Food, chemical and paint laboratories portion and check batches in their own beakers, trays and bottles. They need a top-loading precision balance for the bench that shows tenths of a gram under a heavy vessel. Users put loads down anywhere on the pan, lay bottles on their side, spill, and sometimes lean on the balance. Few keep large reference weights, so it must correct its own span on request. Some also weigh samples hung below the bench. One person carries it and levels it by eye. The pan lifts off without tools and is washed with water or 70% ethanol.

We expect to sell 2,000 a year. We are an instrument maker with machining, electronics, assembly and calibration rooms. Our regular suppliers cover forgings, plastics, extrusions, sheet metal, castings, erosion, rubber, glass, strain gauges, springs, magnets, printing, plating and 3D printing.

| Need | Target or limit |
|---|---|
| Load, vessel included | at least 14 kg |
| Reading step | 0.1 g |
| A third of full load, halfway to a corner | reading shifts by 0.3 g at most |
| Pan | at least 300 x 220 mm |
| Bench space, without plugged-in cables | at most 410 x 430 mm, 150 mm high |
| Mass | at most 10 kg |
| Overload | 800 N anywhere on the pan, no lasting change |
| Spill | 100 ml over the pan, none inside |
| Room temperature | 10 to 30 °C |
| Bench slope to level out | 5 mm per metre |
| Connections | 9-pin D-sub (RS232), USB-A plug, 12 V adapter with 5.5 x 2.1 mm plug |
| Hanger for weighing below | 3 mm wire |
| Factory cost | at most €700 |

# The design

**140,000 steps under a tray**

14 kg in steps of 0.1 g is 140,000 steps. I set full scale at 16.2 kg, or 159 N, so that a heavy vessel does not end the range. A strain-gauge beam is cheap and flat, but its creep and hysteresis are hard to hold below one part in 140,000. I choose to balance the load with a coil in a magnet and measure the current.

A coil small enough for this height gives about 54 N/A at 99 ohms, an estimate to be tested. Used directly, 137 N would need 2.5 A and 640 W. A 20 : 1 lever still leaves 1.6 W beside the magnet. With a short arm of 1.6 mm and a long arm of 110 mm the ratio is 69 : 1. The coil then pulls about 2.4 N at full load, with 44 mA and 0.19 W.

The load may stand anywhere, so two parallel guides let the receiver move only up and down. Guides, link and lever could be separate strips screwed together, but every joint can slip by more than I can measure. I cut them from one block of 7075-T6, milled and drilled first and wire-eroded last. The guide hinges are 0.3 mm thick and the lever hinges 0.1 mm. Over the 50 mm width, 159 N puts 32 MPa into a lever hinge. Two screws with spring washers bend the root of the upper guide to trim the remaining corner error.

The magnets are samarium cobalt. They lose about 0.04% per kelvin, which is 5.6 g at 14 kg, so a thermistor sits in the bore of the upper magnet and the controller corrects. Neodymium would drift more than twice as far. The coil has 0.7 mm of radial air on both sides. It is wound on an aluminium former, a closed ring that also brakes the swing. A vane on the coil carrier hangs between a lamp and a pair of photodiodes. Both sit in towers of the block itself.

**Leaning on it**

The lever's stop pins allow the receiver only 0.01 mm each way. Fixed stops under the pan would have to be set finer than that, while the carrier above them flexes by far more. So the carrier has to give way instead.

Two cast frames hold the pan's four dampers at x = ±154 mm and pivot in a yoke at ±40 mm. Their inner ends hold two rods, which springs seat on the yoke. Each spring is 3 mm wire, compressed from 31.6 to 27 mm: 75 N/mm x 4.6 mm = 345 N. The frames yield at 2 x 345 x 40 / 114 = 242 N. Less the pan's 18 N, that is about 1.4 times full load. After 2 mm they land on buffers 9.4 mm from the damper axes, and the overload goes down through the base beside the feet.

Full load on one corner twists a frame, so frames and yoke have diagonal ribs. The forks are offset so that one frame casting serves both sides.

**A reference weight that fits**

A loose 12 kg weight inside would break the 10 kg limit by itself. The lever helps here too. A 0.34 kg stainless roller laid on the lever arms 54 mm from the fulcrum acts at 54 / 1.6 = 34 : 1, like about 12 kg. A small gearmotor turns a cam half a turn and the lifter lowers the roller by 2 mm onto four hardened pins. Its centre then lies at fulcrum height, so tilt does not change the span. A leaf spring holds it while parked. How closely this repeats the span is to be tested.

**Keeping liquid out without touching**

A seal between pan and housing would carry load. Instead the pan has a 56 mm skirt. Below it the housing's flange slopes outward, and its lip hangs outside a tongue on the base. Collars surround the damper openings and the housing screws stand on raised seats. The pan is 1.5 mm stainless 304, 352 x 246 mm, drawn from a laser-cut blank. A groove about 2 mm deep stops bottles rolling. The dampers are EPDM, ordered in a carbon-filled grade so that the pan's charge drains away.

**What 2,000 a year pays for**

Milling the base from plate would waste most of the metal, and a folded one would need every boss added. I die cast base, yoke and frames in A380 and machine only seats, bores, threads and the slots of the forks. This needs draft, cored bosses and walls near 3 to 4 mm. Top housing, terminal shell and bezel are moulded in PBT-GF30. The small sheet parts are laser cut, because press tools would hardly pay back. Magnet pot, pole plate, coil former, rods, roller and hook are turned. Gearmotor, display, light barrier, lamp, photodiodes, spirit level, pins and screws are bought.

The terminal stands in front of the pan, where spills from the skirt miss most of it. The ports sit at the rear right, and a hook under the receiver is reached through a capped opening.

**Building it up**

1. Build the cell on the bench: pins, lever arms, magnet stack, coil and lid.
2. Screw it into the base with buffers and feet, then fit the main board, adjustment drive, port cover and terminal.
3. Add the cell cover. Assemble yoke, frames and springs as a unit and screw it to the receiver.
4. Trim the corners through the holes in the cell cover, with dampers and pan laid on for each reading.
5. Fit housing, dampers and pan. Level the pan, cement the spirit level, calibrate.

**Check against the brief**

- Load of 14 kg: to be tested. Sized for 16.2 kg, but the coil constant is an estimate.
- Step of 0.1 g: to be tested.
- Off-centre shift: to be tested after trimming.
- Pan: met, 352 x 246 mm against 300 x 220 mm. It lies loose on the dampers, and 304 stands water and 70% ethanol.
- Bench space: met. Over foot wheels and terminal it is 366 x 386 mm of 410 x 430 mm. Height is 126 mm, and about 128 mm of 150 mm when levelled on the worst bench.
- Mass: met, 7.7 kg of 10 kg.
- 800 N overload: to be tested. I estimate 340 MPa in the lever hinges even with 100 kg, or 981 N, on the pan's edge, against a yield of at least 440 MPa. Whether 800 N dents the middle of the 1.5 mm pan has still to be worked out; if so, it needs thicker sheet.
- Spill: to be tested.
- 10 to 30 °C: to be tested.
- Bench slope: met. Across the 390 mm diagonal of the feet it is 2 mm, or 1.6 turns of an M8 foot; 14 mm of its thread sits in the base.
- Connections: to be tested with the plugs. The port cover has an opening for each of the three; their sockets belong to the main board.
- Hanger: met, the eye has a 4 mm hole for the 3 mm wire. A load hung there pulls straight on the receiver, so the overload springs do not protect it. The load it bears must be calculated and marked at the opening.
- Cost: not costed. The castings, the shared frame, the laser-cut sheet and the standard bought parts serve it, but all must be priced against €700 before tooling.

Two trade-offs are mine. With all 16.2 kg on one corner I estimate that the frame comes down 1.9 mm of its 2.0 mm gap. A touch there would falsify the reading, so this is the first thing to measure. Castings and rubber vary by more than the 0.1 mm left, so stiffer frames or lower pedestals are needed. A wider gap would let the pan sink further in an overload. And nothing closes the gaps round the weighed parts, so the balance sheds spills but must not be hosed.

design.py (build123d, millimetres) builds the pieces and their assembly, and ends with product, the parts list, where each made piece names the folder of its shop programs. Its other words: bodies: what moves as one, the first standing still; joins: how the copies of a body hold; joints: a tree, each at 0 in the pose drawn; after: joints that move first; loose: taken away before the rest moves; lifted: off the floor for this move; stops: copies that meet at the end of a range; loops: pins that close a linkage; followers: pushed along until they touch; springs: their two ends; order: each copy with the way it comes from, and how far; show: about six seconds of the product at work; comes_out: pulls right out; along: threaded on before the wire is fixed; bends: pressed aside as the other moves; in_place: wound, tied or threaded where it sits; limbs: a latch, tab or flap that bends as part of its piece; carries: the load of its use; yearly: how many are made in a year; spec: the ratings, loads, sizes and flows of such a product; harnesses: wires and cables with their ends, holds and runs, cut to length. Part 1 of 2:

FILE: design.py
"""Precision balance, 16,200 g x 0.1 g: force compensation cell, overload carrier and built-in adjustment weight."""
from math import atan2, cos, degrees, radians, sin, sqrt, tan

from build123d import *


# Pan
PAN_L, PAN_W, PAN_R, PAN_T, PAN_EDGE = 352, 246, 8, 1.5, 3
PAN_Z, SKIRT_Z = 126, 70
GROOVE_W, GROOVE_DEPTH, GROOVE_R = 28, 2.3, 20

# Base and feet
BASE_L, BASE_W, BASE_R, BASE_WALL, BASE_DRAFT = 354, 248, 8, 3.7, 1
BASE_Z, FLOOR_Z, RIM_Z = 14, 17, 66
NOTCH, NOTCH_Z = 40, 17.5
FOOT_X, FOOT_Y, FOOT_PITCH = 162, 109, 1.25
WHEEL_D, WHEEL_Z, WHEEL_TOP, FLUTE_TOP, FLUTES = 41.5, 1.5, 11, 8.5, 24
STUD_Z, FOOT_BOSS_Z = 8.8, 32
SEAT_Z, SEAT_T, RIB_Y, RIB_Z = 24, 4.5, 41, 49
PEDESTAL_X, PEDESTAL_Y, PEDESTAL_Z, BUFFER_H = 149, 93, 87.5, 1.5  # close under the dampers, so that an overload on the pan's edge passes the cell by
CAP_D = 32

# Port cover at the rear right corner
COVER_Y, COVER_Z, COVER_T = 71, 58.5, 2
COVER_X, COVER_SCREWS, COVER_SCREW_Z = 2, (11, 146), 40
PORTS_X, PORTS_L, PORTS_Z, PORTS_H = 71, 78, 40, 22
SERIAL_X, USB_X, JACK_X = 50.5, 79.5, 99

# Top housing: its flange slopes outward, and its lip hangs down outside the tongue on the base's rim
LEDGE_Z, ROOF_Z, COLLAR_Z, SKIN = 63.5, 112, 116, 2.5
SHOULDER_Z, TONGUE_INSET, LIP_Z, LIP_T, EAVE_Z = 60.7, 2.1, 61, 1.4, 65.3
HOUSING_L, HOUSING_W, LUG_X, LUG_Y, LUG_Z = 344, 236, 132, 112, 67

# Pan carrier: two frames pivot in the yoke and lift two sprung rods from about 140% of capacity
DAMPER_X, DAMPER_Y, DAMPER_D, DAMPER_Z, SOCKET_Z = 154, 101, 40, 119.5, 109.5
PIVOT_X, PIVOT_Z, PIVOT_BORE, CHANNEL_Y, CHANNEL_W = 40, 98, 5.1, 86, 25
FRAME_Z, FRAME_TOP, FRAME_W, FRAME_WALL, BRACE_T, CORNER_WEB_Y = 91, 107, 24, 3.2, 2.8, 72
FORK_TIP, FORK_ROOT, FORK_W, TONGUE_ROOT, TONGUE_W, TONGUE_GAP = -7, 2.5, 4.05, 12, 3.5, 0.5
YOKE_Z, YOKE_T, YOKE_TOP, YOKE_L, YOKE_W, YOKE_WALL = 80.5, 4, 107, 96, 40, 4.2
ROD_SEAT_Z, GUIDE_D, ROD_D, ROD_L, ROD_END, ROD_THREAD = 89, 9, 8.9, 49, 19, 16
ROD_COLLAR_D, ROD_COLLAR_H, ROD_HEAD_D, ROD_HEAD_H = 11.5, 1.5, 8, 15
SPRING_D, SPRING_WIRE, SPRING_COILS, SPRING_FREE, SPRING_L = 16, 3, 5, 31.6, 27
SINK = 1  # degrees until a frame lands on its buffers

# Weighing cell: one block with parallel guides, link and a lever of 69 : 1
# The empty pan outweighs the lever, so the coil always pulls down: 0.1 N at zero, 2.4 N at capacity
# The centres of mass of the lever and of the lowered weight lie at the fulcrum's height, so tilt shifts neither zero nor span
CELL_W, CELL_BACK, CELL_HEEL, CELL_FRONT, SHELF_Z, COLUMN, COLUMN_Z = 50, -166, -89, 14, 46, (-104, -94), 86
GUIDE_X, GUIDE_Z, GUIDE_T, RECEIVER_BACK, RECEIVER_Z = (-79, -17), (26, 80), 6, -13, 81
HINGE_T, LEVER_HINGE_T, SLOT = 0.3, 0.1, 0.5
FULCRUM_X, FULCRUM_Z, SHORT_ARM, LONG_ARM = -20, 65, 1.6, 110
LEVER_BACK, LINK_Z, LINK_FOOT_X = -60, 42, -23
CELL_PADS, CELL_SCREW_Y, YOKE_SCREW_X, YOKE_DOWEL_Y, DOWEL_DEPTH = (-156, -98), 17, 8, 19, 8
TRIM_X, TRIM_Y, TRIM_SPRING_H, TRIM_ACCESS, TRIM_BIAS = -87.5, 19, 2.4, 10, 0.02
ARM_T, ARM_Z, ARM_H, ARM_GAP, ARM_SCREWS, ARM_DOWELS, ARM_SCREW_Z = 3, 59.5, 11, 0.8, (-35, -47), (-26, -56), 69.5
CRADLE_Z, COUNTERPOISE_X, SEAT_ANGLE, SEAT_PIN_D = 47, 72, 45, 3
STOP_X, STOP_HOLE, LEVER_SWING = -98, 5, 0.36
POT_D, POT_BORE, POT_FLOOR, POT_SLOT, POT_SLOT_Z, LID_T, LID_CIRCLE = 49, 39, 5, 10, 63, 4, 44
MAGNET_D, MAGNET_BORE, MAGNET_H, POLE_D, POLE_H, LID_GAP, CORE_PIN_D, CORE_PIN_DEPTH = 30, 5.2, 7, 30, 8, 0.5, 5, 6
FORMER_BORE, COIL_BORE, COIL_D, COIL_H = 31.4, 32, 37.6, 10
CARRIER_T, CARRIER_NECK, CARRIER_EAR, CARRIER_SCREW, EAR_HOLE, EAR_ROOT = 1.5, 6, 18, 5, 3.2, 2.5
TAIL_W, VANE_W, VANE_R, APERTURE = 3, 5, 31.5, 1.5
TOWER_L, TOWER_W, TOWER_GAP, BEAM_Z, CAN_D, CAN_RIM, PROBE_D, PROBE_L, PROBE_Z = 9, 6, 5, 55, 4.7, 1, 5, 10, 68.5
TAG_AT, TAG_SIZE = (-153, 21, SHELF_Z), (5, 6, 21)
HOOD_T, HOOD_W, HOOD_H, HOOD_FRONT = 0.8, 78, 30, -26
HOOK_D, HOOK_L, HOOK_THREAD, HOOK_RELIEF, EYE_T, EYE_L = 8, 10, 10, (3.8, 2), 2, 8

# Adjustment drive: 34 : 1 on the lever makes the weight stand for about 12 kg
WEIGHT_X, WEIGHT_D, WEIGHT_L, WEIGHT_NECK, WEIGHT_WAIST, WEIGHT_DROP = 34, 25, 100, 20, 16, 2
LIFTER_X, LIFTER_PIVOT_Z, LIFTER_Z, LIFTER_NOSE_Z, LIFTER_Y, LIFTER_WALL = 98, 67, 61, 48, 17, 3
CAM_X, CAM_Y, CAM_Z, CAM_D, CAM_THROW, CAM_L, LOBE_L, JOURNAL_D = 58, -2, 45, 14, 1.25, 25, 9, 17
FLAG_R, FLAG_T, FLAG_LAG = 15, 1.5, 20
BARRIER_PITCH, BARRIER_W, BARRIER_GAP, BARRIER_FLANGE, BARRIER_BEAM = 19, 12.6, 5, 2.5, 9
DRIVE_Z, BRACKET_T, CHEEK_Y, BEARING_Y, MOTOR_Y, MOTOR_L, MOTOR_PITCH = 27.3, 1.5, 18.8, 8, -6, 24, 9
SPACER_X, SPACER_Y, SPACER_L, KEEPER_T, KEEPER_W = 80, 30, 50, 0.8, 24

# Terminal
TERMINAL_X, TERMINAL_W, TERMINAL_FRONT, TERMINAL_BACK, TERMINAL_R = -69, 198, -256, -137, 6
PANEL_Z, SLOPE, SEAM, SLAB = 59.5, 14, 7.5, 18
WEDGE_W, WEDGE_FRONT, WEDGE_NOSE_Z = 173, -248, 22.5
WINDOW_W, WINDOW_H, WINDOW_UP, OVERLAY_RIM, OVERLAY_T = 116, 47.5, 1, 3, 0.25
LEVEL_X, LEVEL_Y, LEVEL_D = 8, -178, 13.4
NECK_Z, MOUNT_X, MOUNT_Z, SPIGOT_Z, SPIGOT_D = 59, 45, (32, 47), 38, 16
GLASS_W, GLASS_H, GLASS_T, GLASS_UP, DISPLAY_T, BEZEL_T = 126, 70, 1.1, -5, 5, 3
WELL_X, WELL_Y, WELL_DROP, LEVEL_Z, VIAL_D, VIAL_H = 70, (-234, -152), 14, 53, 10, 6

# Boards: middle, size and hole pitch
BOARD_T = 1.6
MAIN_AT, MAIN_SIZE, MAIN_PITCH = (PORTS_X, 85, 32), (102, 68), (90, 42)
PANEL_BOARD_AT, PANEL_BOARD_SIZE, PANEL_BOARD_PITCH = (TERMINAL_X, -200, 31.5), (70, 40), (60, 30)
BEEPER_AT, SOUND_CIRCLE = (-88, -203), 8

# Cable tie mounts on the floor and on the cell's side
FLOOR_TIES, CELL_TIE, TIE_H = [(-100, 62), (-20, 62), (125, 0), (60, -62), (TERMINAL_X, -86), (35, 0)], (-144, CELL_W / 2, 37), 4

# Places worked out from the sizes
SIDES = (-1, 1)
UP, DOWN, FRONT, BACK, LEFT, RIGHT = (0, 0, 1), (0, 0, -1), (0, -1, 0), (0, 1, 0), (-1, 0, 0), (1, 0, 0)


def corners(x, y, about=(0, 0)):
    return [(about[0] + i * x, about[1] + j * y) for i in SIDES for j in SIDES]


def ring_of(d, angles):
    return [(d / 2 * cos(radians(a)), d / 2 * sin(radians(a))) for a in angles]


def wall_y(z):
    """How far the drafted long walls of the base stand from the middle at height z."""
    return BASE_W / 2 - (RIM_Z - z) * tan(radians(BASE_DRAFT))


def panel(drop):
    """The plane that lies so far under the terminal's sloped face."""
    return Plane((TERMINAL_X, TERMINAL_Y, PANEL_Z - drop), RIGHT, (0, -sin(radians(SLOPE)), cos(radians(SLOPE))))


def panel_z(y):
    return PANEL_Z + (y - TERMINAL_Y) * tan(radians(SLOPE))


def mount_y(z):
    """Where a washer at height z meets the drafted rear wall inside the terminal."""
    return TERMINAL_BACK - SKIN - (NECK_Z - z + 4.5) * tan(radians(1))


def floor_z(y):
    """The terminal's underside rises toward the front."""
    return WEDGE_NOSE_Z - (y - WEDGE_FRONT) * RISE


RISE = (WEDGE_NOSE_Z - BASE_Z) / (-BASE_W / 2 - WEDGE_FRONT)
TERMINAL_Y = (TERMINAL_FRONT + TERMINAL_BACK) / 2
TERMINAL_H = (TERMINAL_BACK - TERMINAL_FRONT) / cos(radians(SLOPE))
PANEL, BASE_FRONT = panel(0), Plane((0, -BASE_W / 2, RIM_Z), RIGHT, (0, cos(radians(BASE_DRAFT)), sin(radians(BASE_DRAFT))))
FEET, DAMPERS = corners(FOOT_X, FOOT_Y), corners(DAMPER_X, DAMPER_Y)
PEDESTALS, LUGS, YOKE_SCREWS = corners(PEDESTAL_X, PEDESTAL_Y), corners(LUG_X, LUG_Y), corners(YOKE_SCREW_X, CELL_SCREW_Y)
CELL_SCREWS = [(x, s * CELL_SCREW_Y) for x in CELL_PADS for s in SIDES]
CELL_DOWELS, YOKE_DOWELS = [(x, 0) for x in CELL_PADS], [(0, s * YOKE_DOWEL_Y) for s in SIDES]
HOOD_SCREWS, TRIM_SCREWS = [(sum(COLUMN) / 2, s * CELL_SCREW_Y) for s in SIDES], [(TRIM_X, s * TRIM_Y) for s in SIDES]
SPACERS = [(SPACER_X, s * SPACER_Y) for s in SIDES]
MAIN_SCREWS = corners(MAIN_PITCH[0] / 2, MAIN_PITCH[1] / 2, (MAIN_AT[0], MAIN_AT[1] - 6))
PANEL_BOARD_SCREWS = corners(PANEL_BOARD_PITCH[0] / 2, PANEL_BOARD_PITCH[1] / 2, PANEL_BOARD_AT)
MOUNTS = [(TERMINAL_X + s * MOUNT_X, z) for s in SIDES for z in MOUNT_Z]
WELLS = [(TERMINAL_X + s * WELL_X, y) for s in SIDES for y in WELL_Y]
COIL_X, ARM_Y = FULCRUM_X - LONG_ARM, CELL_W / 2 + ARM_GAP
POT_H = POT_FLOOR + 2 * MAGNET_H + POLE_H + LID_GAP
LID_HOLES = ring_of(LID_CIRCLE, (60, 120, 240, 300))
COIL_Z = SHELF_Z + POT_FLOOR + MAGNET_H + (POLE_H - COIL_H) / 2
VANE_X, VANE_Y, EAR_Y = COIL_X - VANE_R, TAIL_W / 2 + 1.5 * CARRIER_T, ARM_Y + ARM_T
TOWER_Z, TOWER_Y = BEAM_Z + TOWER_L / 2, TOWER_GAP / 2 + TOWER_W
WEIGHT_Z, FLAG_Y, BRACKET_Z = FULCRUM_Z + WEIGHT_DROP, CAM_Y + CAM_L - FLAG_T / 2, DRIVE_Z + BRACKET_T
BARRIER_SCREWS, DRIVE_PAD_Y = [(CAM_X, FLAG_Y + s * BARRIER_PITCH / 2) for s in SIDES], (MOTOR_Y + BRACKET_T + BEARING_Y) / 2
SPRING_Z = YOKE_Z - SPRING_L
RODS = [s * CHANNEL_Y for s in SIDES]
TIES = [*[((x, y, FLOOR_Z), UP) for x, y in FLOOR_TIES], (CELL_TIE, BACK)]


# Features of cast and moulded pieces. Each narrows by its draft from z0 toward z1.
def block(x, y, length, width, radius, z0, z1, draft, mode=Mode.ADD):
    with BuildSketch(Plane((x, y, z0), RIGHT, (0, 0, z1 - z0))) as outline:
        RectangleRounded(length, width, radius)
    extrude(outline.sketch, abs(z1 - z0), taper=draft, mode=mode)


def post(places, tip_d, z0, z1, draft, mode=Mode.ADD):
    root_d = tip_d + 2 * abs(z1 - z0) * tan(radians(draft))
    with Locations(*[seat((x, y, z0), (0, 0, z1 - z0)) for x, y in places]):
        Cone(root_d / 2, tip_d / 2, abs(z1 - z0), align=ON_END, mode=mode)


def braced_pocket(x, y, length, width, braces, z0, z1, draft):
    """A pocket that diagonal ribs divide, so that the open section resists twist; each brace is a pair of points."""
    with BuildSketch(Plane.XY.offset(z0)) as cells:
        with Locations((x, y)):
            Rectangle(length, width)
        for a, b in braces:
            run = Vector(b) - Vector(a)
            with Locations(Vector(a) + run / 2):
                Rectangle(run.length + 2 * BRACE_T, BRACE_T, degrees(atan2(run.Y, run.X)), mode=Mode.SUBTRACT)
        fillet(cells.vertices(), 2)
    for cell in cells.sketch.faces():
        extrude(cell if cell.normal_at().Z * (z1 - z0) > 0 else -cell, abs(z1 - z0), taper=draft, mode=Mode.SUBTRACT)


def zigzag(start, end, width, count):
    step = (Vector(end) - Vector(start)) / count
    points = [Vector(start) + step * k + step.normalized().cross(Vector(UP)) * (width / 2 * (-1) ** k) for k in range(count + 1)]
    return list(zip(points, points[1:]))


def drill(points, way, d, depth):
    with Locations(*[seat(p, way) for p in points]):
        Cylinder(d / 2, depth, align=ON_END, mode=Mode.SUBTRACT)


def tap(points, way, d, depth, core_depth):
    """A blind thread, with its core hole running on."""
    drill(points, way, d, depth)
    drill(points, way, d - PITCH[d], core_depth)


def ream(points, way, d, depth, fit=-0.03):
    """A blind seat for a dowel of diameter d, with its pilot hole running on."""
    drill(points, way, d + fit, depth + 0.5)
    drill(points, way, d - 0.2, depth + 1.5)


def seat(point, way=UP):
    return Plane(point, z_dir=way).location


def at_z(places, z):
    return [(x, y, z) for x, y in places]


def level(part, z):
    """The edges that lie at height z."""
    return [e for e in part.edges() if all(abs((e @ t).Z - z) < 1e-3 for t in (0, 0.5, 1))]


ON_END = (Align.CENTER, Align.CENTER, Align.MIN)
PITCH = {3: 0.5, 4: 0.7, 5: 0.8, 8: 1.25}


# Pan, base and housing
def pan_form(inset, bottom):
    """The pan's outside, or the form that lies inset from it, down to bottom."""
    top = PAN_Z - inset
    with BuildPart() as form:
        with BuildSketch(Plane.YZ) as section:
            Polygon((-PAN_W, bottom), (PAN_W, bottom), (PAN_W, top), (GROOVE_W / 2, top), (0, top - GROOVE_DEPTH), (-GROOVE_W / 2, top), (-PAN_W, top), align=None)
            fillet([v for v in section.vertices() if abs(v.X) < 1], GROOVE_R + inset)
            fillet([v for v in section.vertices() if abs(abs(v.X) - GROOVE_W / 2) < 0.1], GROOVE_R - inset)
        extrude(amount=PAN_L, both=True)
        with BuildSketch(Plane.XY.offset(bottom)):
            RectangleRounded(PAN_L - 2 * inset, PAN_W - 2 * inset, PAN_R - inset)
        extrude(amount=PAN_Z, mode=Mode.INTERSECT)
        rim = [e for e in form.edges() if (e @ 0.5).Z > top - 2 * GROOVE_DEPTH and e.length < PAN_L - 2 * inset - 1]
        fillet(rim, PAN_EDGE - inset)
    return form.part


def make_pan():
    with BuildPart() as pan:
        add(pan_form(0, SKIRT_Z))
        add(pan_form(PAN_T, SKIRT_Z - 1), mode=Mode.SUBTRACT)
    return pan.part


def base_form(inset, bottom=BASE_Z):
    with BuildPart() as form:
        block(0, 0, BASE_L - 2 * inset, BASE_W - 2 * inset, BASE_R - inset, RIM_Z, bottom, BASE_DRAFT)
    return form.part


def foot_notches():
    for x, y in corners(BASE_L / 2, BASE_W / 2):
        block(x, y, 2 * NOTCH, 2 * NOTCH, 3, BASE_Z - 1, NOTCH_Z, 4, Mode.SUBTRACT)


def cover_patch(gap):
    """The part of the corner wall that the port cover takes."""
    with BuildPart() as patch:
        block(BASE_L / 2, BASE_W / 2, BASE_L - 2 * (COVER_X + gap), BASE_W - 2 * (COVER_Y + gap), 3, BASE_Z - 1, COVER_Z - gap, 1.5)
        add(base_form(COVER_T, BASE_Z - 2), mode=Mode.SUBTRACT)
    return patch.part


def port_window():
    with BuildPart() as window:
        with BuildSketch(Plane((PORTS_X, BASE_W / 2, PORTS_Z), RIGHT, FRONT)):
            RectangleRounded(PORTS_L + 1, PORTS_H + 1, 3)
        extrude(amount=6, taper=5)
    return window.part


def base_casting(stock=0.0):
    inner_y = BASE_W / 2 - BASE_WALL
    with BuildPart() as base:
        add(base_form(0))
        fillet(level(base, BASE_Z), 1)
        split(bisect_by=Plane.XY.offset(SHOULDER_Z), keep=Keep.BOTTOM)
        block(0, 0, BASE_L - 2 * TONGUE_INSET, BASE_W - 2 * TONGUE_INSET, BASE_R - TONGUE_INSET, SHOULDER_Z, LEDGE_Z, 3)
        block(0, 0, BASE_L - 2 * BASE_WALL, BASE_W - 2 * BASE_WALL, BASE_R - 2.5, RIM_Z, FLOOR_Z, 1.4, Mode.SUBTRACT)
        # Raised floor and boss over each foot, pedestals for the buffers, ribs that tie them together
        with BuildPart():
            for x, y in corners(BASE_L / 2, BASE_W / 2):
                block(x, y, 2 * NOTCH + 7, 2 * NOTCH + 7, 6, FLOOR_Z, NOTCH_Z + 3, 4)
            add(base_form(1), mode=Mode.INTERSECT)
        post(FEET, 14, NOTCH_Z + 3, FOOT_BOSS_Z, 2)
        post(PEDESTALS, 17, FLOOR_Z, PEDESTAL_Z, 1.4)
        for x, y in corners(DAMPER_X + 3, (RIB_Y + FOOT_Y) / 2 - 1):
            block(x, y, 4, FOOT_Y - RIB_Y - 2, 1.5, FLOOR_Z, FOOT_BOSS_Z - 1, 2.2)
        # Two long ribs, with the hollow seats of the cell between them
        for s in SIDES:
            block(0, s * RIB_Y, BASE_L - 4, 5.5, 1.5, FLOOR_Z, RIB_Z, 1.8)
        for x in CELL_PADS:
            block(x, 0, 22, 2 * RIB_Y, 1, FLOOR_Z, SEAT_Z - 1, 4)
            block(x, 0, 18, CELL_W + 2, 3, SEAT_Z - 1, SEAT_Z + stock, 4)
        # Seats of the adjustment drive and its light barrier
        post(SPACERS, 8.5, FLOOR_Z, DRIVE_Z + stock, 3)
        block(CAM_X, DRIVE_PAD_Y, 20, 5, 1.5, FLOOR_Z, DRIVE_Z + stock, 3)
        post(BARRIER_SCREWS, 7, FLOOR_Z, SEAT_Z, 3)
        # Bosses for board and housing, pads for terminal and port cover
        post(MAIN_SCREWS, 8, FLOOR_Z, MAIN_AT[2], 2)
        post(LUGS, 8, FLOOR_Z, LEDGE_Z, 1.4)
        for x, y in corners(LUG_X, (LUG_Y + inner_y) / 2 + 1):
            block(x, y, 4.6, 11, 1.5, FLOOR_Z, SHOULDER_Z - 1, 1.4)
        for s in SIDES:
            block(TERMINAL_X + s * MOUNT_X, 2 - inner_y, 11, 8, 1.5, FLOOR_Z, MOUNT_Z[1] + 5, 1.4)
        for x in COVER_SCREWS:
            block(x, inner_y - 2, 9, 8, 1.5, FLOOR_Z, COVER_SCREW_Z + 5, 1.4)
        fillet(level(base, FLOOR_Z), 1)
        # Cored from below
        foot_notches()
        add(cover_patch(0), mode=Mode.SUBTRACT)
        post(PEDESTALS, 11, BASE_Z, PEDESTAL_Z - 3, 1.4, Mode.SUBTRACT)
        fillet(level(base, PEDESTAL_Z - 3), 1)
        post(FEET, 5, NOTCH_Z, FOOT_BOSS_Z - 2, 2.7, Mode.SUBTRACT)
        for x in CELL_PADS:
            block(x, 0, 15, 2 * RIB_Y - 7, 4, BASE_Z, SEAT_Z - SEAT_T, 4.5, Mode.SUBTRACT)
        post([(0, 0)], CAP_D - 0.1, BASE_Z, FLOOR_Z + 1, 5, Mode.SUBTRACT)
        add(port_window(), mode=Mode.SUBTRACT)
    return base.part


def make_base():
    with BuildPart() as base:
        add(base_casting())
        drill(at_z(FEET, NOTCH_Z), UP, 8, FOOT_BOSS_Z - NOTCH_Z)
        drill(at_z(CELL_SCREWS, SEAT_Z), DOWN, 5.5, SEAT_T)
        tap(at_z(LUGS, LEDGE_Z) + at_z(MAIN_SCREWS, MAIN_AT[2]), DOWN, 4, 8, 10)
        drill(at_z(CELL_DOWELS, SEAT_Z), DOWN, 4.03, SEAT_T)
        tap(at_z(SPACERS, DRIVE_Z), DOWN, 4, 7, 9)
        tap(at_z(BARRIER_SCREWS, SEAT_Z), DOWN, 3, 6.5, 7.7)
        drill([(TERMINAL_X, -BASE_W / 2, SPIGOT_Z)], BACK, SPIGOT_D + 1, 6)
        drill([(x, -BASE_W / 2, z) for x, z in MOUNTS], BACK, 4, 12)
        drill([(x, BASE_W / 2, COVER_SCREW_Z) for x in COVER_SCREWS], FRONT, 3, 12)
    return base.part


def port_openings():
    # For a 9-pin D-sub with its screws 25 apart, a USB-A plug 12 x 4.5 and a 5.5 x 2.1 barrel plug
    top = MAIN_AT[2] + BOARD_T
    with BuildPart() as openings:
        with BuildSketch(Plane.XZ.offset(-BASE_W / 2)):
            with Locations((SERIAL_X, top + 6.3)):
                RectangleRounded(34, 17, 2)
            with Locations((USB_X, top + 4)):
                RectangleRounded(17, 10, 1.5)
            with Locations((JACK_X, top + 6)):
                RectangleRounded(12, 14, 1.5)
            with Locations(*[(x, COVER_SCREW_Z) for x in COVER_SCREWS]):
                Circle(1.7)
        extrude(amount=COVER_T + 2)
    return openings.part


def make_port_cover():
    with BuildPart() as cover:
        add(base_form(0))
        add(cover_patch(0.3), mode=Mode.INTERSECT)
        foot_notches()
        add(port_openings(), mode=Mode.SUBTRACT)
    return cover.part


def make_top_housing():
    ceiling, edge = ROOF_Z - SKIN, BASE_W / 2 - wall_y(LIP_Z)
    with BuildPart() as housing:
        block(0, 0, BASE_L - 2 * edge, BASE_W - 2 * edge, BASE_R - edge, LIP_Z, RIM_Z, 1)
        chamfer(level(housing, RIM_Z), RIM_Z - EAVE_Z, 4)
        block(0, 0, HOUSING_L, HOUSING_W, 6, RIM_Z, ROOF_Z, 1.5)
        fillet(level(housing, ROOF_Z), 2.5)
        block(0, 0, BASE_L - 2 * (edge + LIP_T), BASE_W - 2 * (edge + LIP_T), BASE_R - edge - LIP_T, LIP_Z, LEDGE_Z, 2, Mode.SUBTRACT)
        with BuildPart(mode=Mode.SUBTRACT) as room:
            block(0, 0, HOUSING_L - 2 * SKIN, HOUSING_W - 2 * SKIN, 3.5, LEDGE_Z, ceiling, 1.5)
            fillet(level(room, ceiling), 1)
            for x, y in corners(LUG_X, LUG_Y + 6):
                block(x, y, 15.5, 27.5, 7, LEDGE_Z, ceiling, -1, Mode.SUBTRACT)
        # Niches drain outward round the raised seats of the screws; collars keep spills out of the damper openings
        for x, y in corners(LUG_X, LUG_Y + 6):
            block(x, y, 12, 24, 5.5, ROOF_Z, RIM_Z, 1, Mode.SUBTRACT)
        post(LUGS, 8.4, RIM_Z, LUG_Z, 3)
        drill(at_z(LUGS, LEDGE_Z), UP, 5, LUG_Z - LEDGE_Z)
        post(DAMPERS, 25.6, ROOF_Z, COLLAR_Z, 2)
        post(DAMPERS, 22, ceiling, COLLAR_Z, 2, Mode.SUBTRACT)
        # Roof ribs; the deep one guards the keeper spring in transport
        for x in (-70, 70):
            block(x, 0, 1.6, 2 * CHANNEL_Y - FRAME_W - 8, 0.7, ceiling, ceiling - 7, 1)
        block(WEIGHT_X, 0, 2.2, 40, 0.9, ceiling, BRACKET_Z + SPACER_L + 3, 0.7)
    return housing.part


def make_foot_wheel():
    with BuildPart() as wheel:
        post([(0, 0)], WHEEL_D - 0.2, FLUTE_TOP, WHEEL_Z, 1)
        post([(0, 0)], WHEEL_D - 0.2 + 2 * (FLUTE_TOP - WHEEL_Z - 2.5) * tan(radians(1)), FLUTE_TOP, WHEEL_TOP, 1)
        fillet(level(wheel, WHEEL_TOP), 2.2)
        fillet(level(wheel, WHEEL_Z), 2)
        post(ring_of(WHEEL_D + 1, [(k + 0.5) * 360 / FLUTES for k in range(FLUTES)]), 3, WHEEL_Z, FLUTE_TOP, 1, Mode.SUBTRACT)
        # Six pockets from below
        with BuildSketch(Plane.XY.offset(WHEEL_Z)) as pockets:
            Circle(WHEEL_D / 2 - 2.8)
            Circle(10.5, mode=Mode.SUBTRACT)
            with PolarLocations(0, 3):
                Rectangle(WHEEL_D, 1.6, mode=Mode.SUBTRACT)
        extrude(amount=FLUTE_TOP - WHEEL_Z, taper=1, mode=Mode.SUBTRACT)
        add(FOOT_STUD * make_foot_stud(), mode=Mode.SUBTRACT)
    return wheel.part


def make_cap():
    """Its bead is sloped on both sides, and it is pulled by the tab on its underside."""
    r = CAP_D / 2
    with BuildPart() as cap:
        with BuildSketch(Plane.XZ):
            Polygon((0, -2), (r + 3, -2), (r + 4, -1), (r + 4, 0), (r, 0), (r, 3), (r + 0.6, 3.9), (r + 0.6, 4.3), (r - 0.5, 6), (r - 2, 6), (r - 2.2, 0), (0, 0), align=None)
        revolve(axis=Axis.Z)
        block(0, 0, 20, 3.5, 1.5, -2, -7, 2)
    return cap.part


# Pan carrier
def frame_casting():
    half, room, roof = FRAME_W / 2, FRAME_W - 2 * FRAME_WALL, FRAME_TOP - 3
    x0, x1, x2, y0, y1 = TONGUE_ROOT, DAMPER_X - half, PIVOT_X + 8, CHANNEL_Y - half, CHANNEL_Y + half
    posts = [(DAMPER_X, s * DAMPER_Y) for s in SIDES]
    with BuildPart() as frame:
        with BuildSketch(Plane.XY.offset(FRAME_Z)) as plan:
            Polygon((x1, -y0), (x0, -y0), (x0, -y1), (x1 + FRAME_W, -y1), (x1 + FRAME_W, y1), (x0, y1), (x0, y0), (x1, y0), align=None)
            # A pair of tongues straddles each rod, close at the front and wide at the rear, so that two like frames mesh and each lifts on the rod's axis
            wide = half - TONGUE_W / 2
            with Locations(*[(x0, y + s * reach) for y, reach in zip(RODS, (wide - TONGUE_W - TONGUE_GAP, wide)) for s in SIDES]):
                Rectangle(x0 - FORK_TIP, TONGUE_W, align=(Align.MAX, Align.CENTER))
            fillet([v for v in plan.vertices() if v.X > x0 + 1], 4)
            fillet([v for v in plan.vertices() if v.X < x0 + 1], 1.2)
        extrude(amount=FRAME_TOP - FRAME_Z, taper=1.2)
        post(posts, 16, FRAME_Z, DAMPER_Z, 1)
        # Pockets; the web beside each damper's post lands on the buffer
        for s, y in zip(SIDES, RODS):
            block((x0 + FRAME_WALL + x2) / 2, y, x2 - x0 - FRAME_WALL, room, 2.5, FRAME_Z, roof, 2.7, Mode.SUBTRACT)
            start, end = (x2 + BRACE_T, y), (x1, y)
            braced_pocket((start[0] + x1) / 2, y, x1 - start[0], room, zigzag(start, end, s * (room + BRACE_T), 4), FRAME_Z, roof, 2.7)
            block(DAMPER_X, s * (CORNER_WEB_Y + 11), room, 17, 2.5, FRAME_Z, roof, 2.7, Mode.SUBTRACT)
        span = CORNER_WEB_Y - 2.5
        braced_pocket(DAMPER_X, 0, room, 2 * span, zigzag((DAMPER_X, -span), (DAMPER_X, span), room + BRACE_T, 6), FRAME_Z, roof, 2.7)
        fillet(level(frame, roof), 1)
        post(posts, 10, FRAME_Z, SOCKET_Z, 2.5, Mode.SUBTRACT)
        post(posts, 8, DAMPER_Z, SOCKET_Z, 3, Mode.SUBTRACT)
    return frame.part


def make_pan_frame():
    with BuildPart() as frame:
        add(frame_casting())
        drill([(PIVOT_X, -DAMPER_Y, PIVOT_Z)], BACK, PIVOT_BORE, 2 * DAMPER_Y)
        with Locations((FORK_ROOT, 0, PIVOT_Z)):
            Box(20, BASE_W, FORK_W, align=(Align.MAX, Align.CENTER, Align.CENTER), mode=Mode.SUBTRACT)
    return frame.part


def yoke_casting(stock=0.0):
    floor, outer = YOKE_Z + YOKE_T, CHANNEL_W + 2 * YOKE_WALL
    x0, x1, y0, y1 = YOKE_W / 2, YOKE_L / 2, CHANNEL_Y - outer / 2, CHANNEL_Y + outer / 2
    with BuildPart() as yoke:
        with BuildSketch(Plane.XY.offset(YOKE_Z)) as plan:
            Polygon(*[(s * x, s * y) for s in SIDES for x, y in ((x1, -y1), (x1, -y0), (x0, -y0), (x0, y0), (x1, y0), (x1, y1))], align=None)
            fillet(plan.vertices(), 1.2)
        extrude(amount=YOKE_TOP - YOKE_Z, taper=1.1)
        spread = 2 * (YOKE_TOP - floor) * tan(radians(2.2))
        for y in RODS:
            block(0, y, YOKE_L + 10, CHANNEL_W + spread, 2, YOKE_TOP, floor, 2.2, Mode.SUBTRACT)
        # Crossed ribs carry the twist of an off-centre load from each channel to the receiver
        room, rib = YOKE_W - 2 * YOKE_WALL + spread, CELL_W / 2
        block(0, 0, room, 2 * rib - BRACE_T, 3, YOKE_TOP, floor, 2.2, Mode.SUBTRACT)
        for s in SIDES:
            start, end = s * (rib + BRACE_T / 2), s * y0
            braced_pocket(0, (start + end) / 2, room, abs(end - start), [((k * room / 2, start), (-k * room / 2, end)) for k in SIDES], YOKE_TOP, floor, 2.2)
        post([(0, y) for y in RODS], 15, floor, ROD_SEAT_Z + stock, 3)
        fillet([e for e in level(yoke, floor) if abs(e.center().X) < x1 - 1], 1)
        post([(0, y) for y in RODS], GUIDE_D - 1.6, YOKE_Z, ROD_SEAT_Z - 1.5, 3.6, Mode.SUBTRACT)
    return yoke.part


def make_yoke():
    with BuildPart() as yoke:
        add(yoke_casting())
        with Locations((0, 0, YOKE_Z)):
            Box(YOKE_L, CELL_W + 4, RECEIVER_Z - YOKE_Z, align=ON_END, mode=Mode.SUBTRACT)
        drill([(0, y, YOKE_Z) for y in RODS], UP, GUIDE_D, ROD_SEAT_Z - YOKE_Z)
        drill(at_z(YOKE_SCREWS, YOKE_Z), UP, 5.5, YOKE_T)
        drill(at_z(YOKE_DOWELS, YOKE_Z), UP, 4.03, YOKE_T)
        drill([(s * PIVOT_X, -BASE_W / 2, PIVOT_Z) for s in SIDES], BACK, 4.97, BASE_W)
    return yoke.part


def make_pull_rod():
    """Its origin is the shoulder that the spring draws onto the yoke."""
    with BuildPart() as rod:
        Cylinder(ROD_COLLAR_D / 2, ROD_COLLAR_H, align=ON_END)
        Cylinder(ROD_HEAD_D / 2, ROD_HEAD_H, align=ON_END)
        with Locations(seat((0, 0, 0), DOWN)):
            Cylinder(ROD_D / 2, ROD_L - ROD_END, align=ON_END)
            Cylinder(4, ROD_L, align=ON_END)
        chamfer(level(rod, ROD_HEAD_H), 0.5)
        chamfer(level(rod, -ROD_L), 1)
        drill([(0, -ROD_HEAD_D, PIVOT_Z - ROD_SEAT_Z)], BACK, 3.97, 2 * ROD_HEAD_D)
    return rod.part


def make_overload_spring():
    return make_ring(SPRING_D, SPRING_D - 2 * SPRING_WIRE, SPRING_L)


def make_damper():
    """Its top carries the pan, its rim centres the skirt, and its barb catches under the socket."""
    r, top, neck = DAMPER_D / 2, PAN_Z - PAN_T - DAMPER_Z, SOCKET_Z - DAMPER_Z
    with BuildPart() as damper:
        with BuildSketch(Plane.XZ) as section:
            Polygon((0, neck - 3), (3.4, neck - 3), (4.4, neck - 0.8), (4.4, neck), (4, neck), (4.5, 0), (r - 3, 0), (r - 2.8, -2.5), (r, -2.5), (r - 0.2, top), (0, top), align=None)
            fillet(section.vertices().group_by(Axis.Y)[-1].sort_by(Axis.X)[-1], 3)
        revolve(axis=Axis.Z)
    return damper.part


# Weighing cell
def cell_cuts():
    """The eroded circles (x, z, diameter), which leave the hinges between them, and the slots from one to the next."""
    low, high = GUIDE_Z[0] + GUIDE_T, GUIDE_Z[1] - GUIDE_T
    behind, between, ahead = (FULCRUM_X + k * SHORT_ARM / 2 for k in (-1, 1, 3))
    # The hinge on the trim tongue is cut high, so that the screws can draw it through parallel
    circles = [(x, z + (TRIM_BIAS if x == GUIDE_X[0] and z >= high else 0), GUIDE_T - HINGE_T) for x in GUIDE_X for z in (low, high, *GUIDE_Z)]
    circles += [(x, z, SHORT_ARM - LEVER_HINGE_T) for x, z in ((behind, FULCRUM_Z), (between, FULCRUM_Z), (ahead, FULCRUM_Z), (between, LINK_Z), (ahead, LINK_Z))]
    paths = [[(COLUMN[1], high), (ahead, high), (ahead, LINK_Z)], [(LEVER_BACK, high), (LEVER_BACK, FULCRUM_Z), (behind, FULCRUM_Z)],
             [(GUIDE_X[0], low), (GUIDE_X[1], low)], [(LINK_FOOT_X, low), (LINK_FOOT_X, LINK_Z), (between, LINK_Z), (between, FULCRUM_Z)]]
    slots = [(min(a[0], b[0]) - SLOT / 2, min(a[1], b[1]) - SLOT / 2, max(a[0], b[0]) + SLOT / 2, max(a[1], b[1]) + SLOT / 2) for path in paths for a, b in zip(path, path[1:])]
    return circles, slots


POT_SCREWS = [(COIL_X + x, y) for x, y in LID_HOLES]


def make_cell_block():
    """The upper guide is rooted on a tongue, which two screws draw down through disc springs: both together trim the corner load along x, one alone along y."""
    circles, slots = cell_cuts()
    with BuildPart() as cell:
        with BuildSketch(Plane.XZ):
            Polygon((CELL_BACK, SEAT_Z), (CELL_HEEL, SEAT_Z), (CELL_HEEL, GUIDE_Z[0]), (CELL_FRONT, GUIDE_Z[0]), (CELL_FRONT, RECEIVER_Z), (RECEIVER_BACK, RECEIVER_Z), (RECEIVER_BACK, GUIDE_Z[1]),
                    (COLUMN[1], GUIDE_Z[1]), (COLUMN[1], COLUMN_Z), (COLUMN[0], COLUMN_Z), (COLUMN[0], SHELF_Z), (CELL_BACK, SHELF_Z), align=None)
            for x, z, d in circles:
                with Locations((x, z)):
                    Circle(d / 2, mode=Mode.SUBTRACT)
            for x0, z0, x1, z1 in slots:
                with Locations((x0, z0)):
                    Rectangle(x1 - x0, z1 - z0, align=Align.MIN, mode=Mode.SUBTRACT)
        extrude(amount=CELL_W / 2, both=True)
        with Locations(*[(VANE_X, VANE_Y + s * (TOWER_Y - TOWER_W / 2), SHELF_Z) for s in SIDES]):
            Box(TOWER_L, TOWER_W, TOWER_Z - SHELF_Z, align=ON_END)
        drill([(VANE_X, CELL_W / 2, BEAM_Z)], FRONT, CAN_D + 0.1, CELL_W)
        tap(at_z(CELL_SCREWS + [(0, 0)], SEAT_Z), UP, 5, 14, 17)
        tap(at_z(YOKE_SCREWS, RECEIVER_Z), DOWN, 5, 14, 17)
        tap(at_z(HOOD_SCREWS, COLUMN_Z), DOWN, 4, 9, 11)
        tap(at_z(POT_SCREWS, SHELF_Z), DOWN, 3, 10, 11.5)
        tap(at_z(TRIM_SCREWS, GUIDE_Z[1]), DOWN, 4, 15.5, 17.5)
        drill(at_z(TRIM_SCREWS, GUIDE_Z[1]), DOWN, 4.5, GUIDE_T)
        drill([(x, CELL_W / 2, ARM_SCREW_Z) for x in ARM_SCREWS], FRONT, 4.3, CELL_W)
        ream(at_z(CELL_DOWELS, SEAT_Z), UP, 4, DOWEL_DEPTH)
        ream(at_z(YOKE_DOWELS, RECEIVER_Z), DOWN, 4, DOWEL_DEPTH)
        ream([(COIL_X, 0, SHELF_Z)], DOWN, CORE_PIN_D, CORE_PIN_DEPTH)
        for s in SIDES:
            ream([(STOP_X, s * CELL_W / 2, ARM_Z)], (0, -s, 0), 4, DOWEL_DEPTH)
            # The arms' dowels slip in, so that no press bears on the lever's hinges
            ream([(x, s * CELL_W / 2, ARM_SCREW_Z) for x in ARM_DOWELS], (0, -s, 0), 3, DOWEL_DEPTH, 0.03)
    return cell.part


def arm_outline():
    """A bar with a hump for screws and dowels, a cradle round the weight's waist, and a counterpoise to the coil."""
    low, high, top, back = ARM_Z - ARM_H / 2, ARM_Z + ARM_H / 2, ARM_SCREW_Z + 5.5, COIL_X - CARRIER_EAR / 2 - 1
    hump, notch = (ARM_DOWELS[1] - 5, ARM_DOWELS[0] + 5), WEIGHT_WAIST / 2 + 2
    with BuildSketch() as outline:
        Polygon((back, low), (WEIGHT_X - 24, low), (WEIGHT_X - 14, CRADLE_Z), (WEIGHT_X + 14, CRADLE_Z), (WEIGHT_X + 18, low - 2), (COUNTERPOISE_X, low - 2), (COUNTERPOISE_X, top),
                (WEIGHT_X + notch, top), (WEIGHT_X + notch, FULCRUM_Z), (WEIGHT_X - notch, FULCRUM_Z), (WEIGHT_X - notch, high + 3), (hump[1] + 7, high + 3), (hump[1], top), (hump[0], top),
                (hump[0] - 10, high), (back, high), align=None)
        with Locations((WEIGHT_X, FULCRUM_Z)):
            Circle(notch, mode=Mode.SUBTRACT)
        fillet([v for v in outline.vertices() if (Vector(v) - Vector(WEIGHT_X, FULCRUM_Z)).length > notch + 0.1], 1.5)
        with Locations(*[(x, ARM_SCREW_Z) for x in ARM_SCREWS]):
            Circle(2.25, mode=Mode.SUBTRACT)
    return outline.sketch


EAR_SCREWS = [COIL_X + s * CARRIER_SCREW for s in SIDES]
SEAT_PINS = [(WEIGHT_X + x, FULCRUM_Z + z) for x, z in ring_of(WEIGHT_D + SEAT_PIN_D, [s * SEAT_ANGLE - 90 for s in SIDES])]


def make_lever_arm():
    with BuildPart() as arm:
        extrude(arm_outline(), ARM_T)
        drill([(STOP_X, ARM_Z, 0)], UP, STOP_HOLE, ARM_T)
        drill([(x, ARM_Z, 0) for x in EAR_SCREWS], UP, 3, ARM_T)
        drill([(x, ARM_SCREW_Z, 0) for x in ARM_DOWELS], UP, 2.97, ARM_T)
        drill(at_z(SEAT_PINS, 0), UP, SEAT_PIN_D - 0.03, ARM_T)
    return arm.part


def bend(start, way, turn, width, thickness, flange):
    """A right-angle bend of inner radius one thickness, and its flange. start: the middle of the sheet's edge, on the inner face."""
    t = thickness
    with BuildSketch(Plane(start, way, Vector(way).cross(Vector(turn)))) as section:
        with Locations((0, t)):
            Circle(2 * t)
            Circle(t, mode=Mode.SUBTRACT)
            Rectangle(2 * t, 2 * t, align=(Align.MIN, Align.MAX), mode=Mode.INTERSECT)
        with Locations((t, t)):
            Rectangle(t, flange - t, align=Align.MIN)
    extrude(section.sketch, width / 2, both=True)


CARRIER_Z = COIL_Z + COIL_H
BEAM_DROP = CARRIER_Z - BEAM_Z
EAR_H, VANE_H = CARRIER_Z - ARM_Z + 5, BEAM_DROP + 3


def carrier_plan():
    reach = EAR_Y - CARRIER_T
    with BuildSketch() as plan:
        Circle(COIL_D / 2)
        Rectangle(CARRIER_NECK, 2 * reach)
        Rectangle(VANE_R + VANE_W / 2, TAIL_W, align=(Align.MAX, Align.CENTER))
        with Locations(*[(0, s * (reach - EAR_ROOT / 2)) for s in SIDES]):
            Rectangle(CARRIER_EAR, EAR_ROOT)
        Circle(COIL_BORE / 2 + 0.1, mode=Mode.SUBTRACT)
    return plan.sketch


def make_coil_carrier():
    """Its origin is the middle of the coil's top."""
    with BuildPart() as carrier:
        extrude(carrier_plan(), CARRIER_T)
        for s in SIDES:
            bend((0, s * (EAR_Y - CARRIER_T), 0), (0, s, 0), DOWN, CARRIER_EAR, CARRIER_T, EAR_H)
        bend((-VANE_R, TAIL_W / 2, 0), BACK, DOWN, VANE_W, CARRIER_T, VANE_H)
        drill([(-VANE_R, 0, -BEAM_DROP)], BACK, APERTURE, 2 * VANE_Y)
        drill([(s * CARRIER_SCREW, -CELL_W, ARM_Z - CARRIER_Z) for s in SIDES], BACK, EAR_HOLE, 2 * CELL_W)
    return carrier.part


def make_coil():
    return make_ring(COIL_D, COIL_BORE, COIL_H)


def make_coil_former():
    """The coil is wound on it, and its upper end centres the coil in the carrier."""
    return make_ring(COIL_BORE, FORMER_BORE, COIL_H + CARRIER_T)


def make_magnet_pot():
    """One non-magnetic dowel in the cell block centres pot, magnets and pole plate."""
    with BuildPart() as pot:
        Cylinder(POT_D / 2, POT_H, align=ON_END)
        drill([(0, 0, POT_FLOOR)], UP, POT_BORE, POT_H)
        with BuildSketch(Plane.XY.offset(POT_SLOT_Z - SHELF_Z)):
            Rectangle(POT_SLOT, POT_D + 2)
            Rectangle(POT_D, POT_SLOT, align=(Align.MAX, Align.CENTER))
        extrude(amount=POT_H, mode=Mode.SUBTRACT)
        drill(at_z(LID_HOLES, 0), UP, 3.4, POT_H)
        drill([(0, 0, 0)], UP, CORE_PIN_D + 0.03, POT_FLOOR)
    return pot.part


def make_magnet_lid():
    with BuildPart() as lid:
        Cylinder(POT_D / 2, LID_T, align=ON_END)
        drill(at_z(LID_HOLES, 0), UP, 3.4, LID_T)
        drill([(0, 0, 0)], UP, PROBE_D + 1, LID_T)
    return lid.part


def make_magnet():
    """The two magnets face the pole plate with like poles; the thermistor is glued in the bore of the upper one."""
    return make_ring(MAGNET_D, MAGNET_BORE, MAGNET_H)


def make_pole_plate():
    return make_ring(POLE_D, CORE_PIN_D + 0.03, POLE_H)


def make_cell_cover():
    middle, length, flat = (CELL_BACK + HOOD_FRONT) / 2, HOOD_FRONT - CELL_BACK, HOOD_W - 4 * HOOD_T
    with BuildPart() as cover:
        with Locations((middle, 0)):
            Box(length, flat, HOOD_T, align=ON_END)
        for s in SIDES:
            bend((middle, s * flat / 2, 0), (0, s, 0), DOWN, length, HOOD_T, HOOD_H)
        drill(at_z(HOOD_SCREWS, 0), UP, 4.5, HOOD_T)
        drill(at_z(TRIM_SCREWS, 0), UP, TRIM_ACCESS, HOOD_T)
    return cover.part


def make_hook():
    """The eye for weighing below the bench; its origin is the shoulder."""
    with BuildPart() as hook:
        Cylinder(2.5, HOOK_THREAD, align=ON_END)
        with Locations(seat((0, 0, 0), DOWN)):
            Cylinder(HOOK_D / 2, HOOK_L, align=ON_END)
        chamfer(level(hook, HOOK_THREAD) + level(hook, -HOOK_L), 0.6)
        add(make_ring(HOOK_D, *HOOK_RELIEF), mode=Mode.SUBTRACT)
        with Locations(*[(0, s * (HOOK_D + EYE_T) / 2, -HOOK_L) for s in SIDES]):
            Box(HOOK_D, HOOK_D, EYE_L, align=ON_END, mode=Mode.SUBTRACT)
        drill([(0, -HOOK_D, 4 - HOOK_L)], BACK, 4, 2 * HOOK_D)
    return hook.part


# Adjustment drive
# Middle, width, flare and root of each groove: sloped flanks centre the weight in the lifter and stand clear once it sinks; the lever arms pass the wide ones untouched
WEIGHT_GROOVES = [(s * y, *form) for s in SIDES for y, *form in ((LIFTER_Y, LIFTER_WALL + 0.4, 0.6, WEIGHT_NECK), (ARM_Y + ARM_T / 2, ARM_T + 5, 0, WEIGHT_WAIST))]


def make_weight():
    with BuildPart() as weight:
        with BuildSketch(Plane.XZ) as section:
            Rectangle(WEIGHT_D / 2, WEIGHT_L, align=(Align.MIN, Align.CENTER))
            chamfer(section.vertices().group_by(Axis.X)[-1], 0.5)
            for z, width, flare, root in WEIGHT_GROOVES:
                Polygon((root / 2, z - width / 2), (WEIGHT_D / 2, z - width / 2 - flare), (WEIGHT_D / 2, z + width / 2 + flare), (root / 2, z + width / 2),
                        align=None, mode=Mode.SUBTRACT)
        revolve(axis=Axis.Z)
    return weight.part


LIFTER_UNDERSIDE = [(WEIGHT_X - 13, LIFTER_NOSE_Z), (WEIGHT_X + 9, LIFTER_NOSE_Z), (CAM_X - 6, LIFTER_Z), (LIFTER_X + 6, LIFTER_Z)]


def lifter_moulding():
    """Two walls with a 90 degree vee for the weight's necks, a floor between them, and under it the blade that rides on the cam."""
    (x0, _), _, (x2, _), (x1, _) = LIFTER_UNDERSIDE
    width, top, apex = 2 * LIFTER_Y + LIFTER_WALL, LIFTER_PIVOT_Z + 6, WEIGHT_Z - WEIGHT_NECK / sqrt(2)
    with BuildPart() as lifter:
        with BuildSketch(Plane.XZ):
            Polygon(*LIFTER_UNDERSIDE, (x1, top), (WEIGHT_X + top - apex, top), (WEIGHT_X, apex), (WEIGHT_X - 9, apex + 9), (x0, apex + 9), align=None)
        extrude(amount=width, both=True)
        block((x0 + x1) / 2, 0, x1 - x0, width, 1, LIFTER_NOSE_Z, top, 1, Mode.INTERSECT)
        block(0, 0, BASE_L, width - 2 * LIFTER_WALL + 0.5, 1, top, LIFTER_NOSE_Z, 1, Mode.SUBTRACT)
        block((x2 + x1 - 1) / 2, 0, x1 - 1 - x2, width - LIFTER_WALL, 0.5, LIFTER_Z, LIFTER_Z + SKIN, 1)
        block(CAM_X + 0.5, CAM_Y + LOBE_L - 2.5, 11, LIFTER_WALL, 1, LIFTER_Z, CAM_Z + CAM_THROW + CAM_D / 2, 1)
    return lifter.part


def make_lifter():
    """It grips its pin, which turns in the bracket's cheeks."""
    with BuildPart() as lifter:
        add(lifter_moulding())
        drill([(LIFTER_X, -CELL_W, LIFTER_PIVOT_Z)], BACK, 3.9, 2 * CELL_W)
    return lifter.part


def make_cam():
    """An eccentric on the motor's flatted 3 mm shaft; a journal that runs in the bracket beside it; and a half-round flag whose edges pass the light barrier near up and down."""
    # Carbon black makes the flag opaque to infrared
    with BuildPart() as cam:
        post([(0, CAM_THROW)], CAM_D - 0.15, LOBE_L, 0, 0.55)
        post([(0, 0)], JOURNAL_D - 0.04, CAM_L, LOBE_L, 0.55)
        with BuildSketch(Plane.XY.offset(CAM_L - FLAG_T)):
            Circle(FLAG_R)
            Rectangle(FLAG_R, 2 * FLAG_R, FLAG_LAG, align=(Align.MIN, Align.CENTER), mode=Mode.INTERSECT)
        extrude(amount=FLAG_T)
        post([(0, 0)], JOURNAL_D - 3.6, CAM_L, LOBE_L + 2, 0.55, Mode.SUBTRACT)
        post([(0, CAM_THROW)], CAM_D - 3.6, LOBE_L + 2, 2, 0.55, Mode.SUBTRACT)
        post([(0, 0)], 5.4, 2, 6, 1)
        with BuildSketch():
            Circle(1.46)
            with Locations((0, 0.96)):
                Rectangle(3, 1, align=(Align.CENTER, Align.MIN), mode=Mode.SUBTRACT)
        extrude(amount=6, mode=Mode.SUBTRACT)
    return cam.part


CAM_WALL_W, CHEEK_W, BEARING_D = 24, 16, JOURNAL_D + 0.2
MOTOR_SCREWS = [CAM_X + s * MOTOR_PITCH / 2 for s in SIDES]
# Where each flange starts, the way it points in the flat, its width and height: motor wall, bearing wall and two cheeks
BRACKET_FLANGES = [((CAM_X, MOTOR_Y + 2 * BRACKET_T), FRONT, CAM_WALL_W, CAM_Z + 5 - BRACKET_Z), ((CAM_X, BEARING_Y - BRACKET_T), BACK, CAM_WALL_W, CAM_Z + CAM_WALL_W / 2 - BRACKET_Z),
                   *[((LIFTER_X, s * (CHEEK_Y - BRACKET_T)), (0, s, 0), CHEEK_W, LIFTER_PIVOT_Z + 6 - BRACKET_Z) for s in SIDES]]

def bracket_plan():
    x0, x1, x2, x3, x4 = CAM_X - CAM_WALL_W / 2, CAM_X + CAM_WALL_W / 2, SPACER_X - 7, SPACER_X + 7, LIFTER_X + CHEEK_W / 2
    front, rear, side, ear = MOTOR_Y + 2 * BRACKET_T, BEARING_Y - BRACKET_T, CHEEK_Y - BRACKET_T, SPACER_Y + 6
    with BuildSketch() as plan:
        Polygon((x0, front), (x1, front), (x1, front + 1), (x2, front + 1), (x2, -ear), (x3, -ear), (x3, 2 - side), (x4 - CHEEK_W, 2 - side), (x4 - CHEEK_W, -side), (x4, -side),
                (x4, side), (x4 - CHEEK_W, side), (x4 - CHEEK_W, side - 2), (x3, side - 2), (x3, ear), (x2, ear), (x2, rear - 1), (x1, rear - 1), (x1, rear), (x0, rear), align=None)
        fillet([v for v in plan.vertices() if v.X in (x2, x3)], 2)
        with Locations(*SPACERS):
            Circle(2.25, mode=Mode.SUBTRACT)
    return plan.sketch


def make_drive_bracket():
    with BuildPart() as bracket:
        extrude(Pos(0, 0, DRIVE_Z) * bracket_plan(), BRACKET_T)
        for start, way, width, height in BRACKET_FLANGES:
            bend((*start, BRACKET_Z), way, UP, width, BRACKET_T, height)
        drill([(CAM_X, MOTOR_Y, CAM_Z)], BACK, 4.2, BRACKET_T)
        drill([(CAM_X, BEARING_Y, CAM_Z)], BACK, BEARING_D, BRACKET_T)
        drill([(x, MOTOR_Y, CAM_Z) for x in MOTOR_SCREWS], BACK, 1.8, BRACKET_T)
        drill([(LIFTER_X, -CELL_W, LIFTER_PIVOT_Z)], BACK, 4.1, 2 * CELL_W)
    return bracket.part


def make_keeper():
    """A leaf that holds the parked weight down in the lifter."""
    with BuildPart() as keeper:
        with BuildSketch() as plan:
            with Locations((SPACER_X, 0)):
                Rectangle(14, 2 * SPACER_Y + 14)
                Rectangle(SPACER_X - WEIGHT_X + 5, KEEPER_W, align=(Align.MAX, Align.CENTER))
            fillet(plan.vertices(), 3)
            with Locations(*SPACERS):
                Circle(2.25, mode=Mode.SUBTRACT)
        extrude(amount=KEEPER_T)
    return keeper.part


# Terminal
def slab(*levels, size=(TERMINAL_W, TERMINAL_H, TERMINAL_R), up=0, mode=Mode.ADD):
    """A sloped slab with upright sides; each level is (how far under the panel, how far inside the outline)."""
    sections = []
    for drop, inset in levels:
        with BuildSketch(panel(drop)) as section:
            with Locations((0, up)):
                RectangleRounded(size[0] - 2 * inset, size[1] - 2 * inset, size[2] - inset)
        sections.append(section.sketch)
    loft(sections, ruled=True, mode=mode)


def under_panel(part, drop):
    """The edges that lie so far under the panel."""
    return [e for e in part.edges() if all(abs(panel_z((e @ t).Y) - (e @ t).Z - drop) < 1e-3 for t in (0, 0.5, 1))]


def wedge(inset, back):
    """The form under the terminal's slab, from its front to y = back."""
    front = WEDGE_FRONT + inset
    with BuildPart() as form:
        block(TERMINAL_X, (front + back) / 2, WEDGE_W - 2 * inset, back - front, 5 - inset, NECK_Z, 0, 1)
        split(bisect_by=Plane((0, WEDGE_FRONT, WEDGE_NOSE_Z + inset), RIGHT, (0, RISE, 1)), keep=Keep.TOP)
        fillet(form.faces().sort_by(Axis.Z)[0].edges(), 3.5 - inset)
        split(bisect_by=panel(SLAB - SKIN - inset), keep=Keep.BOTTOM)
        split(bisect_by=Plane((0, TERMINAL_BACK, NECK_Z - 0.3), RIGHT, (0, tan(radians(2)), 1)), keep=Keep.BOTTOM)
    return form.part


def neck_hollow():
    """The neck is hollow from behind, round four screw bosses and the cable's spigot."""
    rear = Plane((TERMINAL_X, 8 - BASE_W / 2, 0), RIGHT, FRONT)
    low, high, depth = BASE_Z + SKIN + 0.4, NECK_Z - SKIN - 0.3, 8 - BASE_W / 2 - TERMINAL_BACK
    with BuildPart() as hollow:
        with BuildSketch(rear):
            with Locations((0, (low + high) / 2)):
                RectangleRounded(WEDGE_W - 2 * SKIN - 1, high - low, 2)
        extrude(amount=depth, taper=1)
        with Locations(*[seat((x, TERMINAL_BACK, z), BACK) for x, z in MOUNTS]):
            Cone(4.8, 4.4, depth, align=ON_END, mode=Mode.SUBTRACT)
    return hollow.part


def neck_holes():
    with BuildPart() as holes:
        with Locations(*[seat((x, TERMINAL_BACK - 4, z), BACK) for x, z in MOUNTS]):
            Cone(2.2, 2.45, 26, align=ON_END)
        with Locations(seat((TERMINAL_X, TERMINAL_BACK - 4, SPIGOT_Z), BACK)):
            Cone(SPIGOT_D / 2 - 2, SPIGOT_D / 2 - 1.7, 26, align=ON_END)
    return holes.part
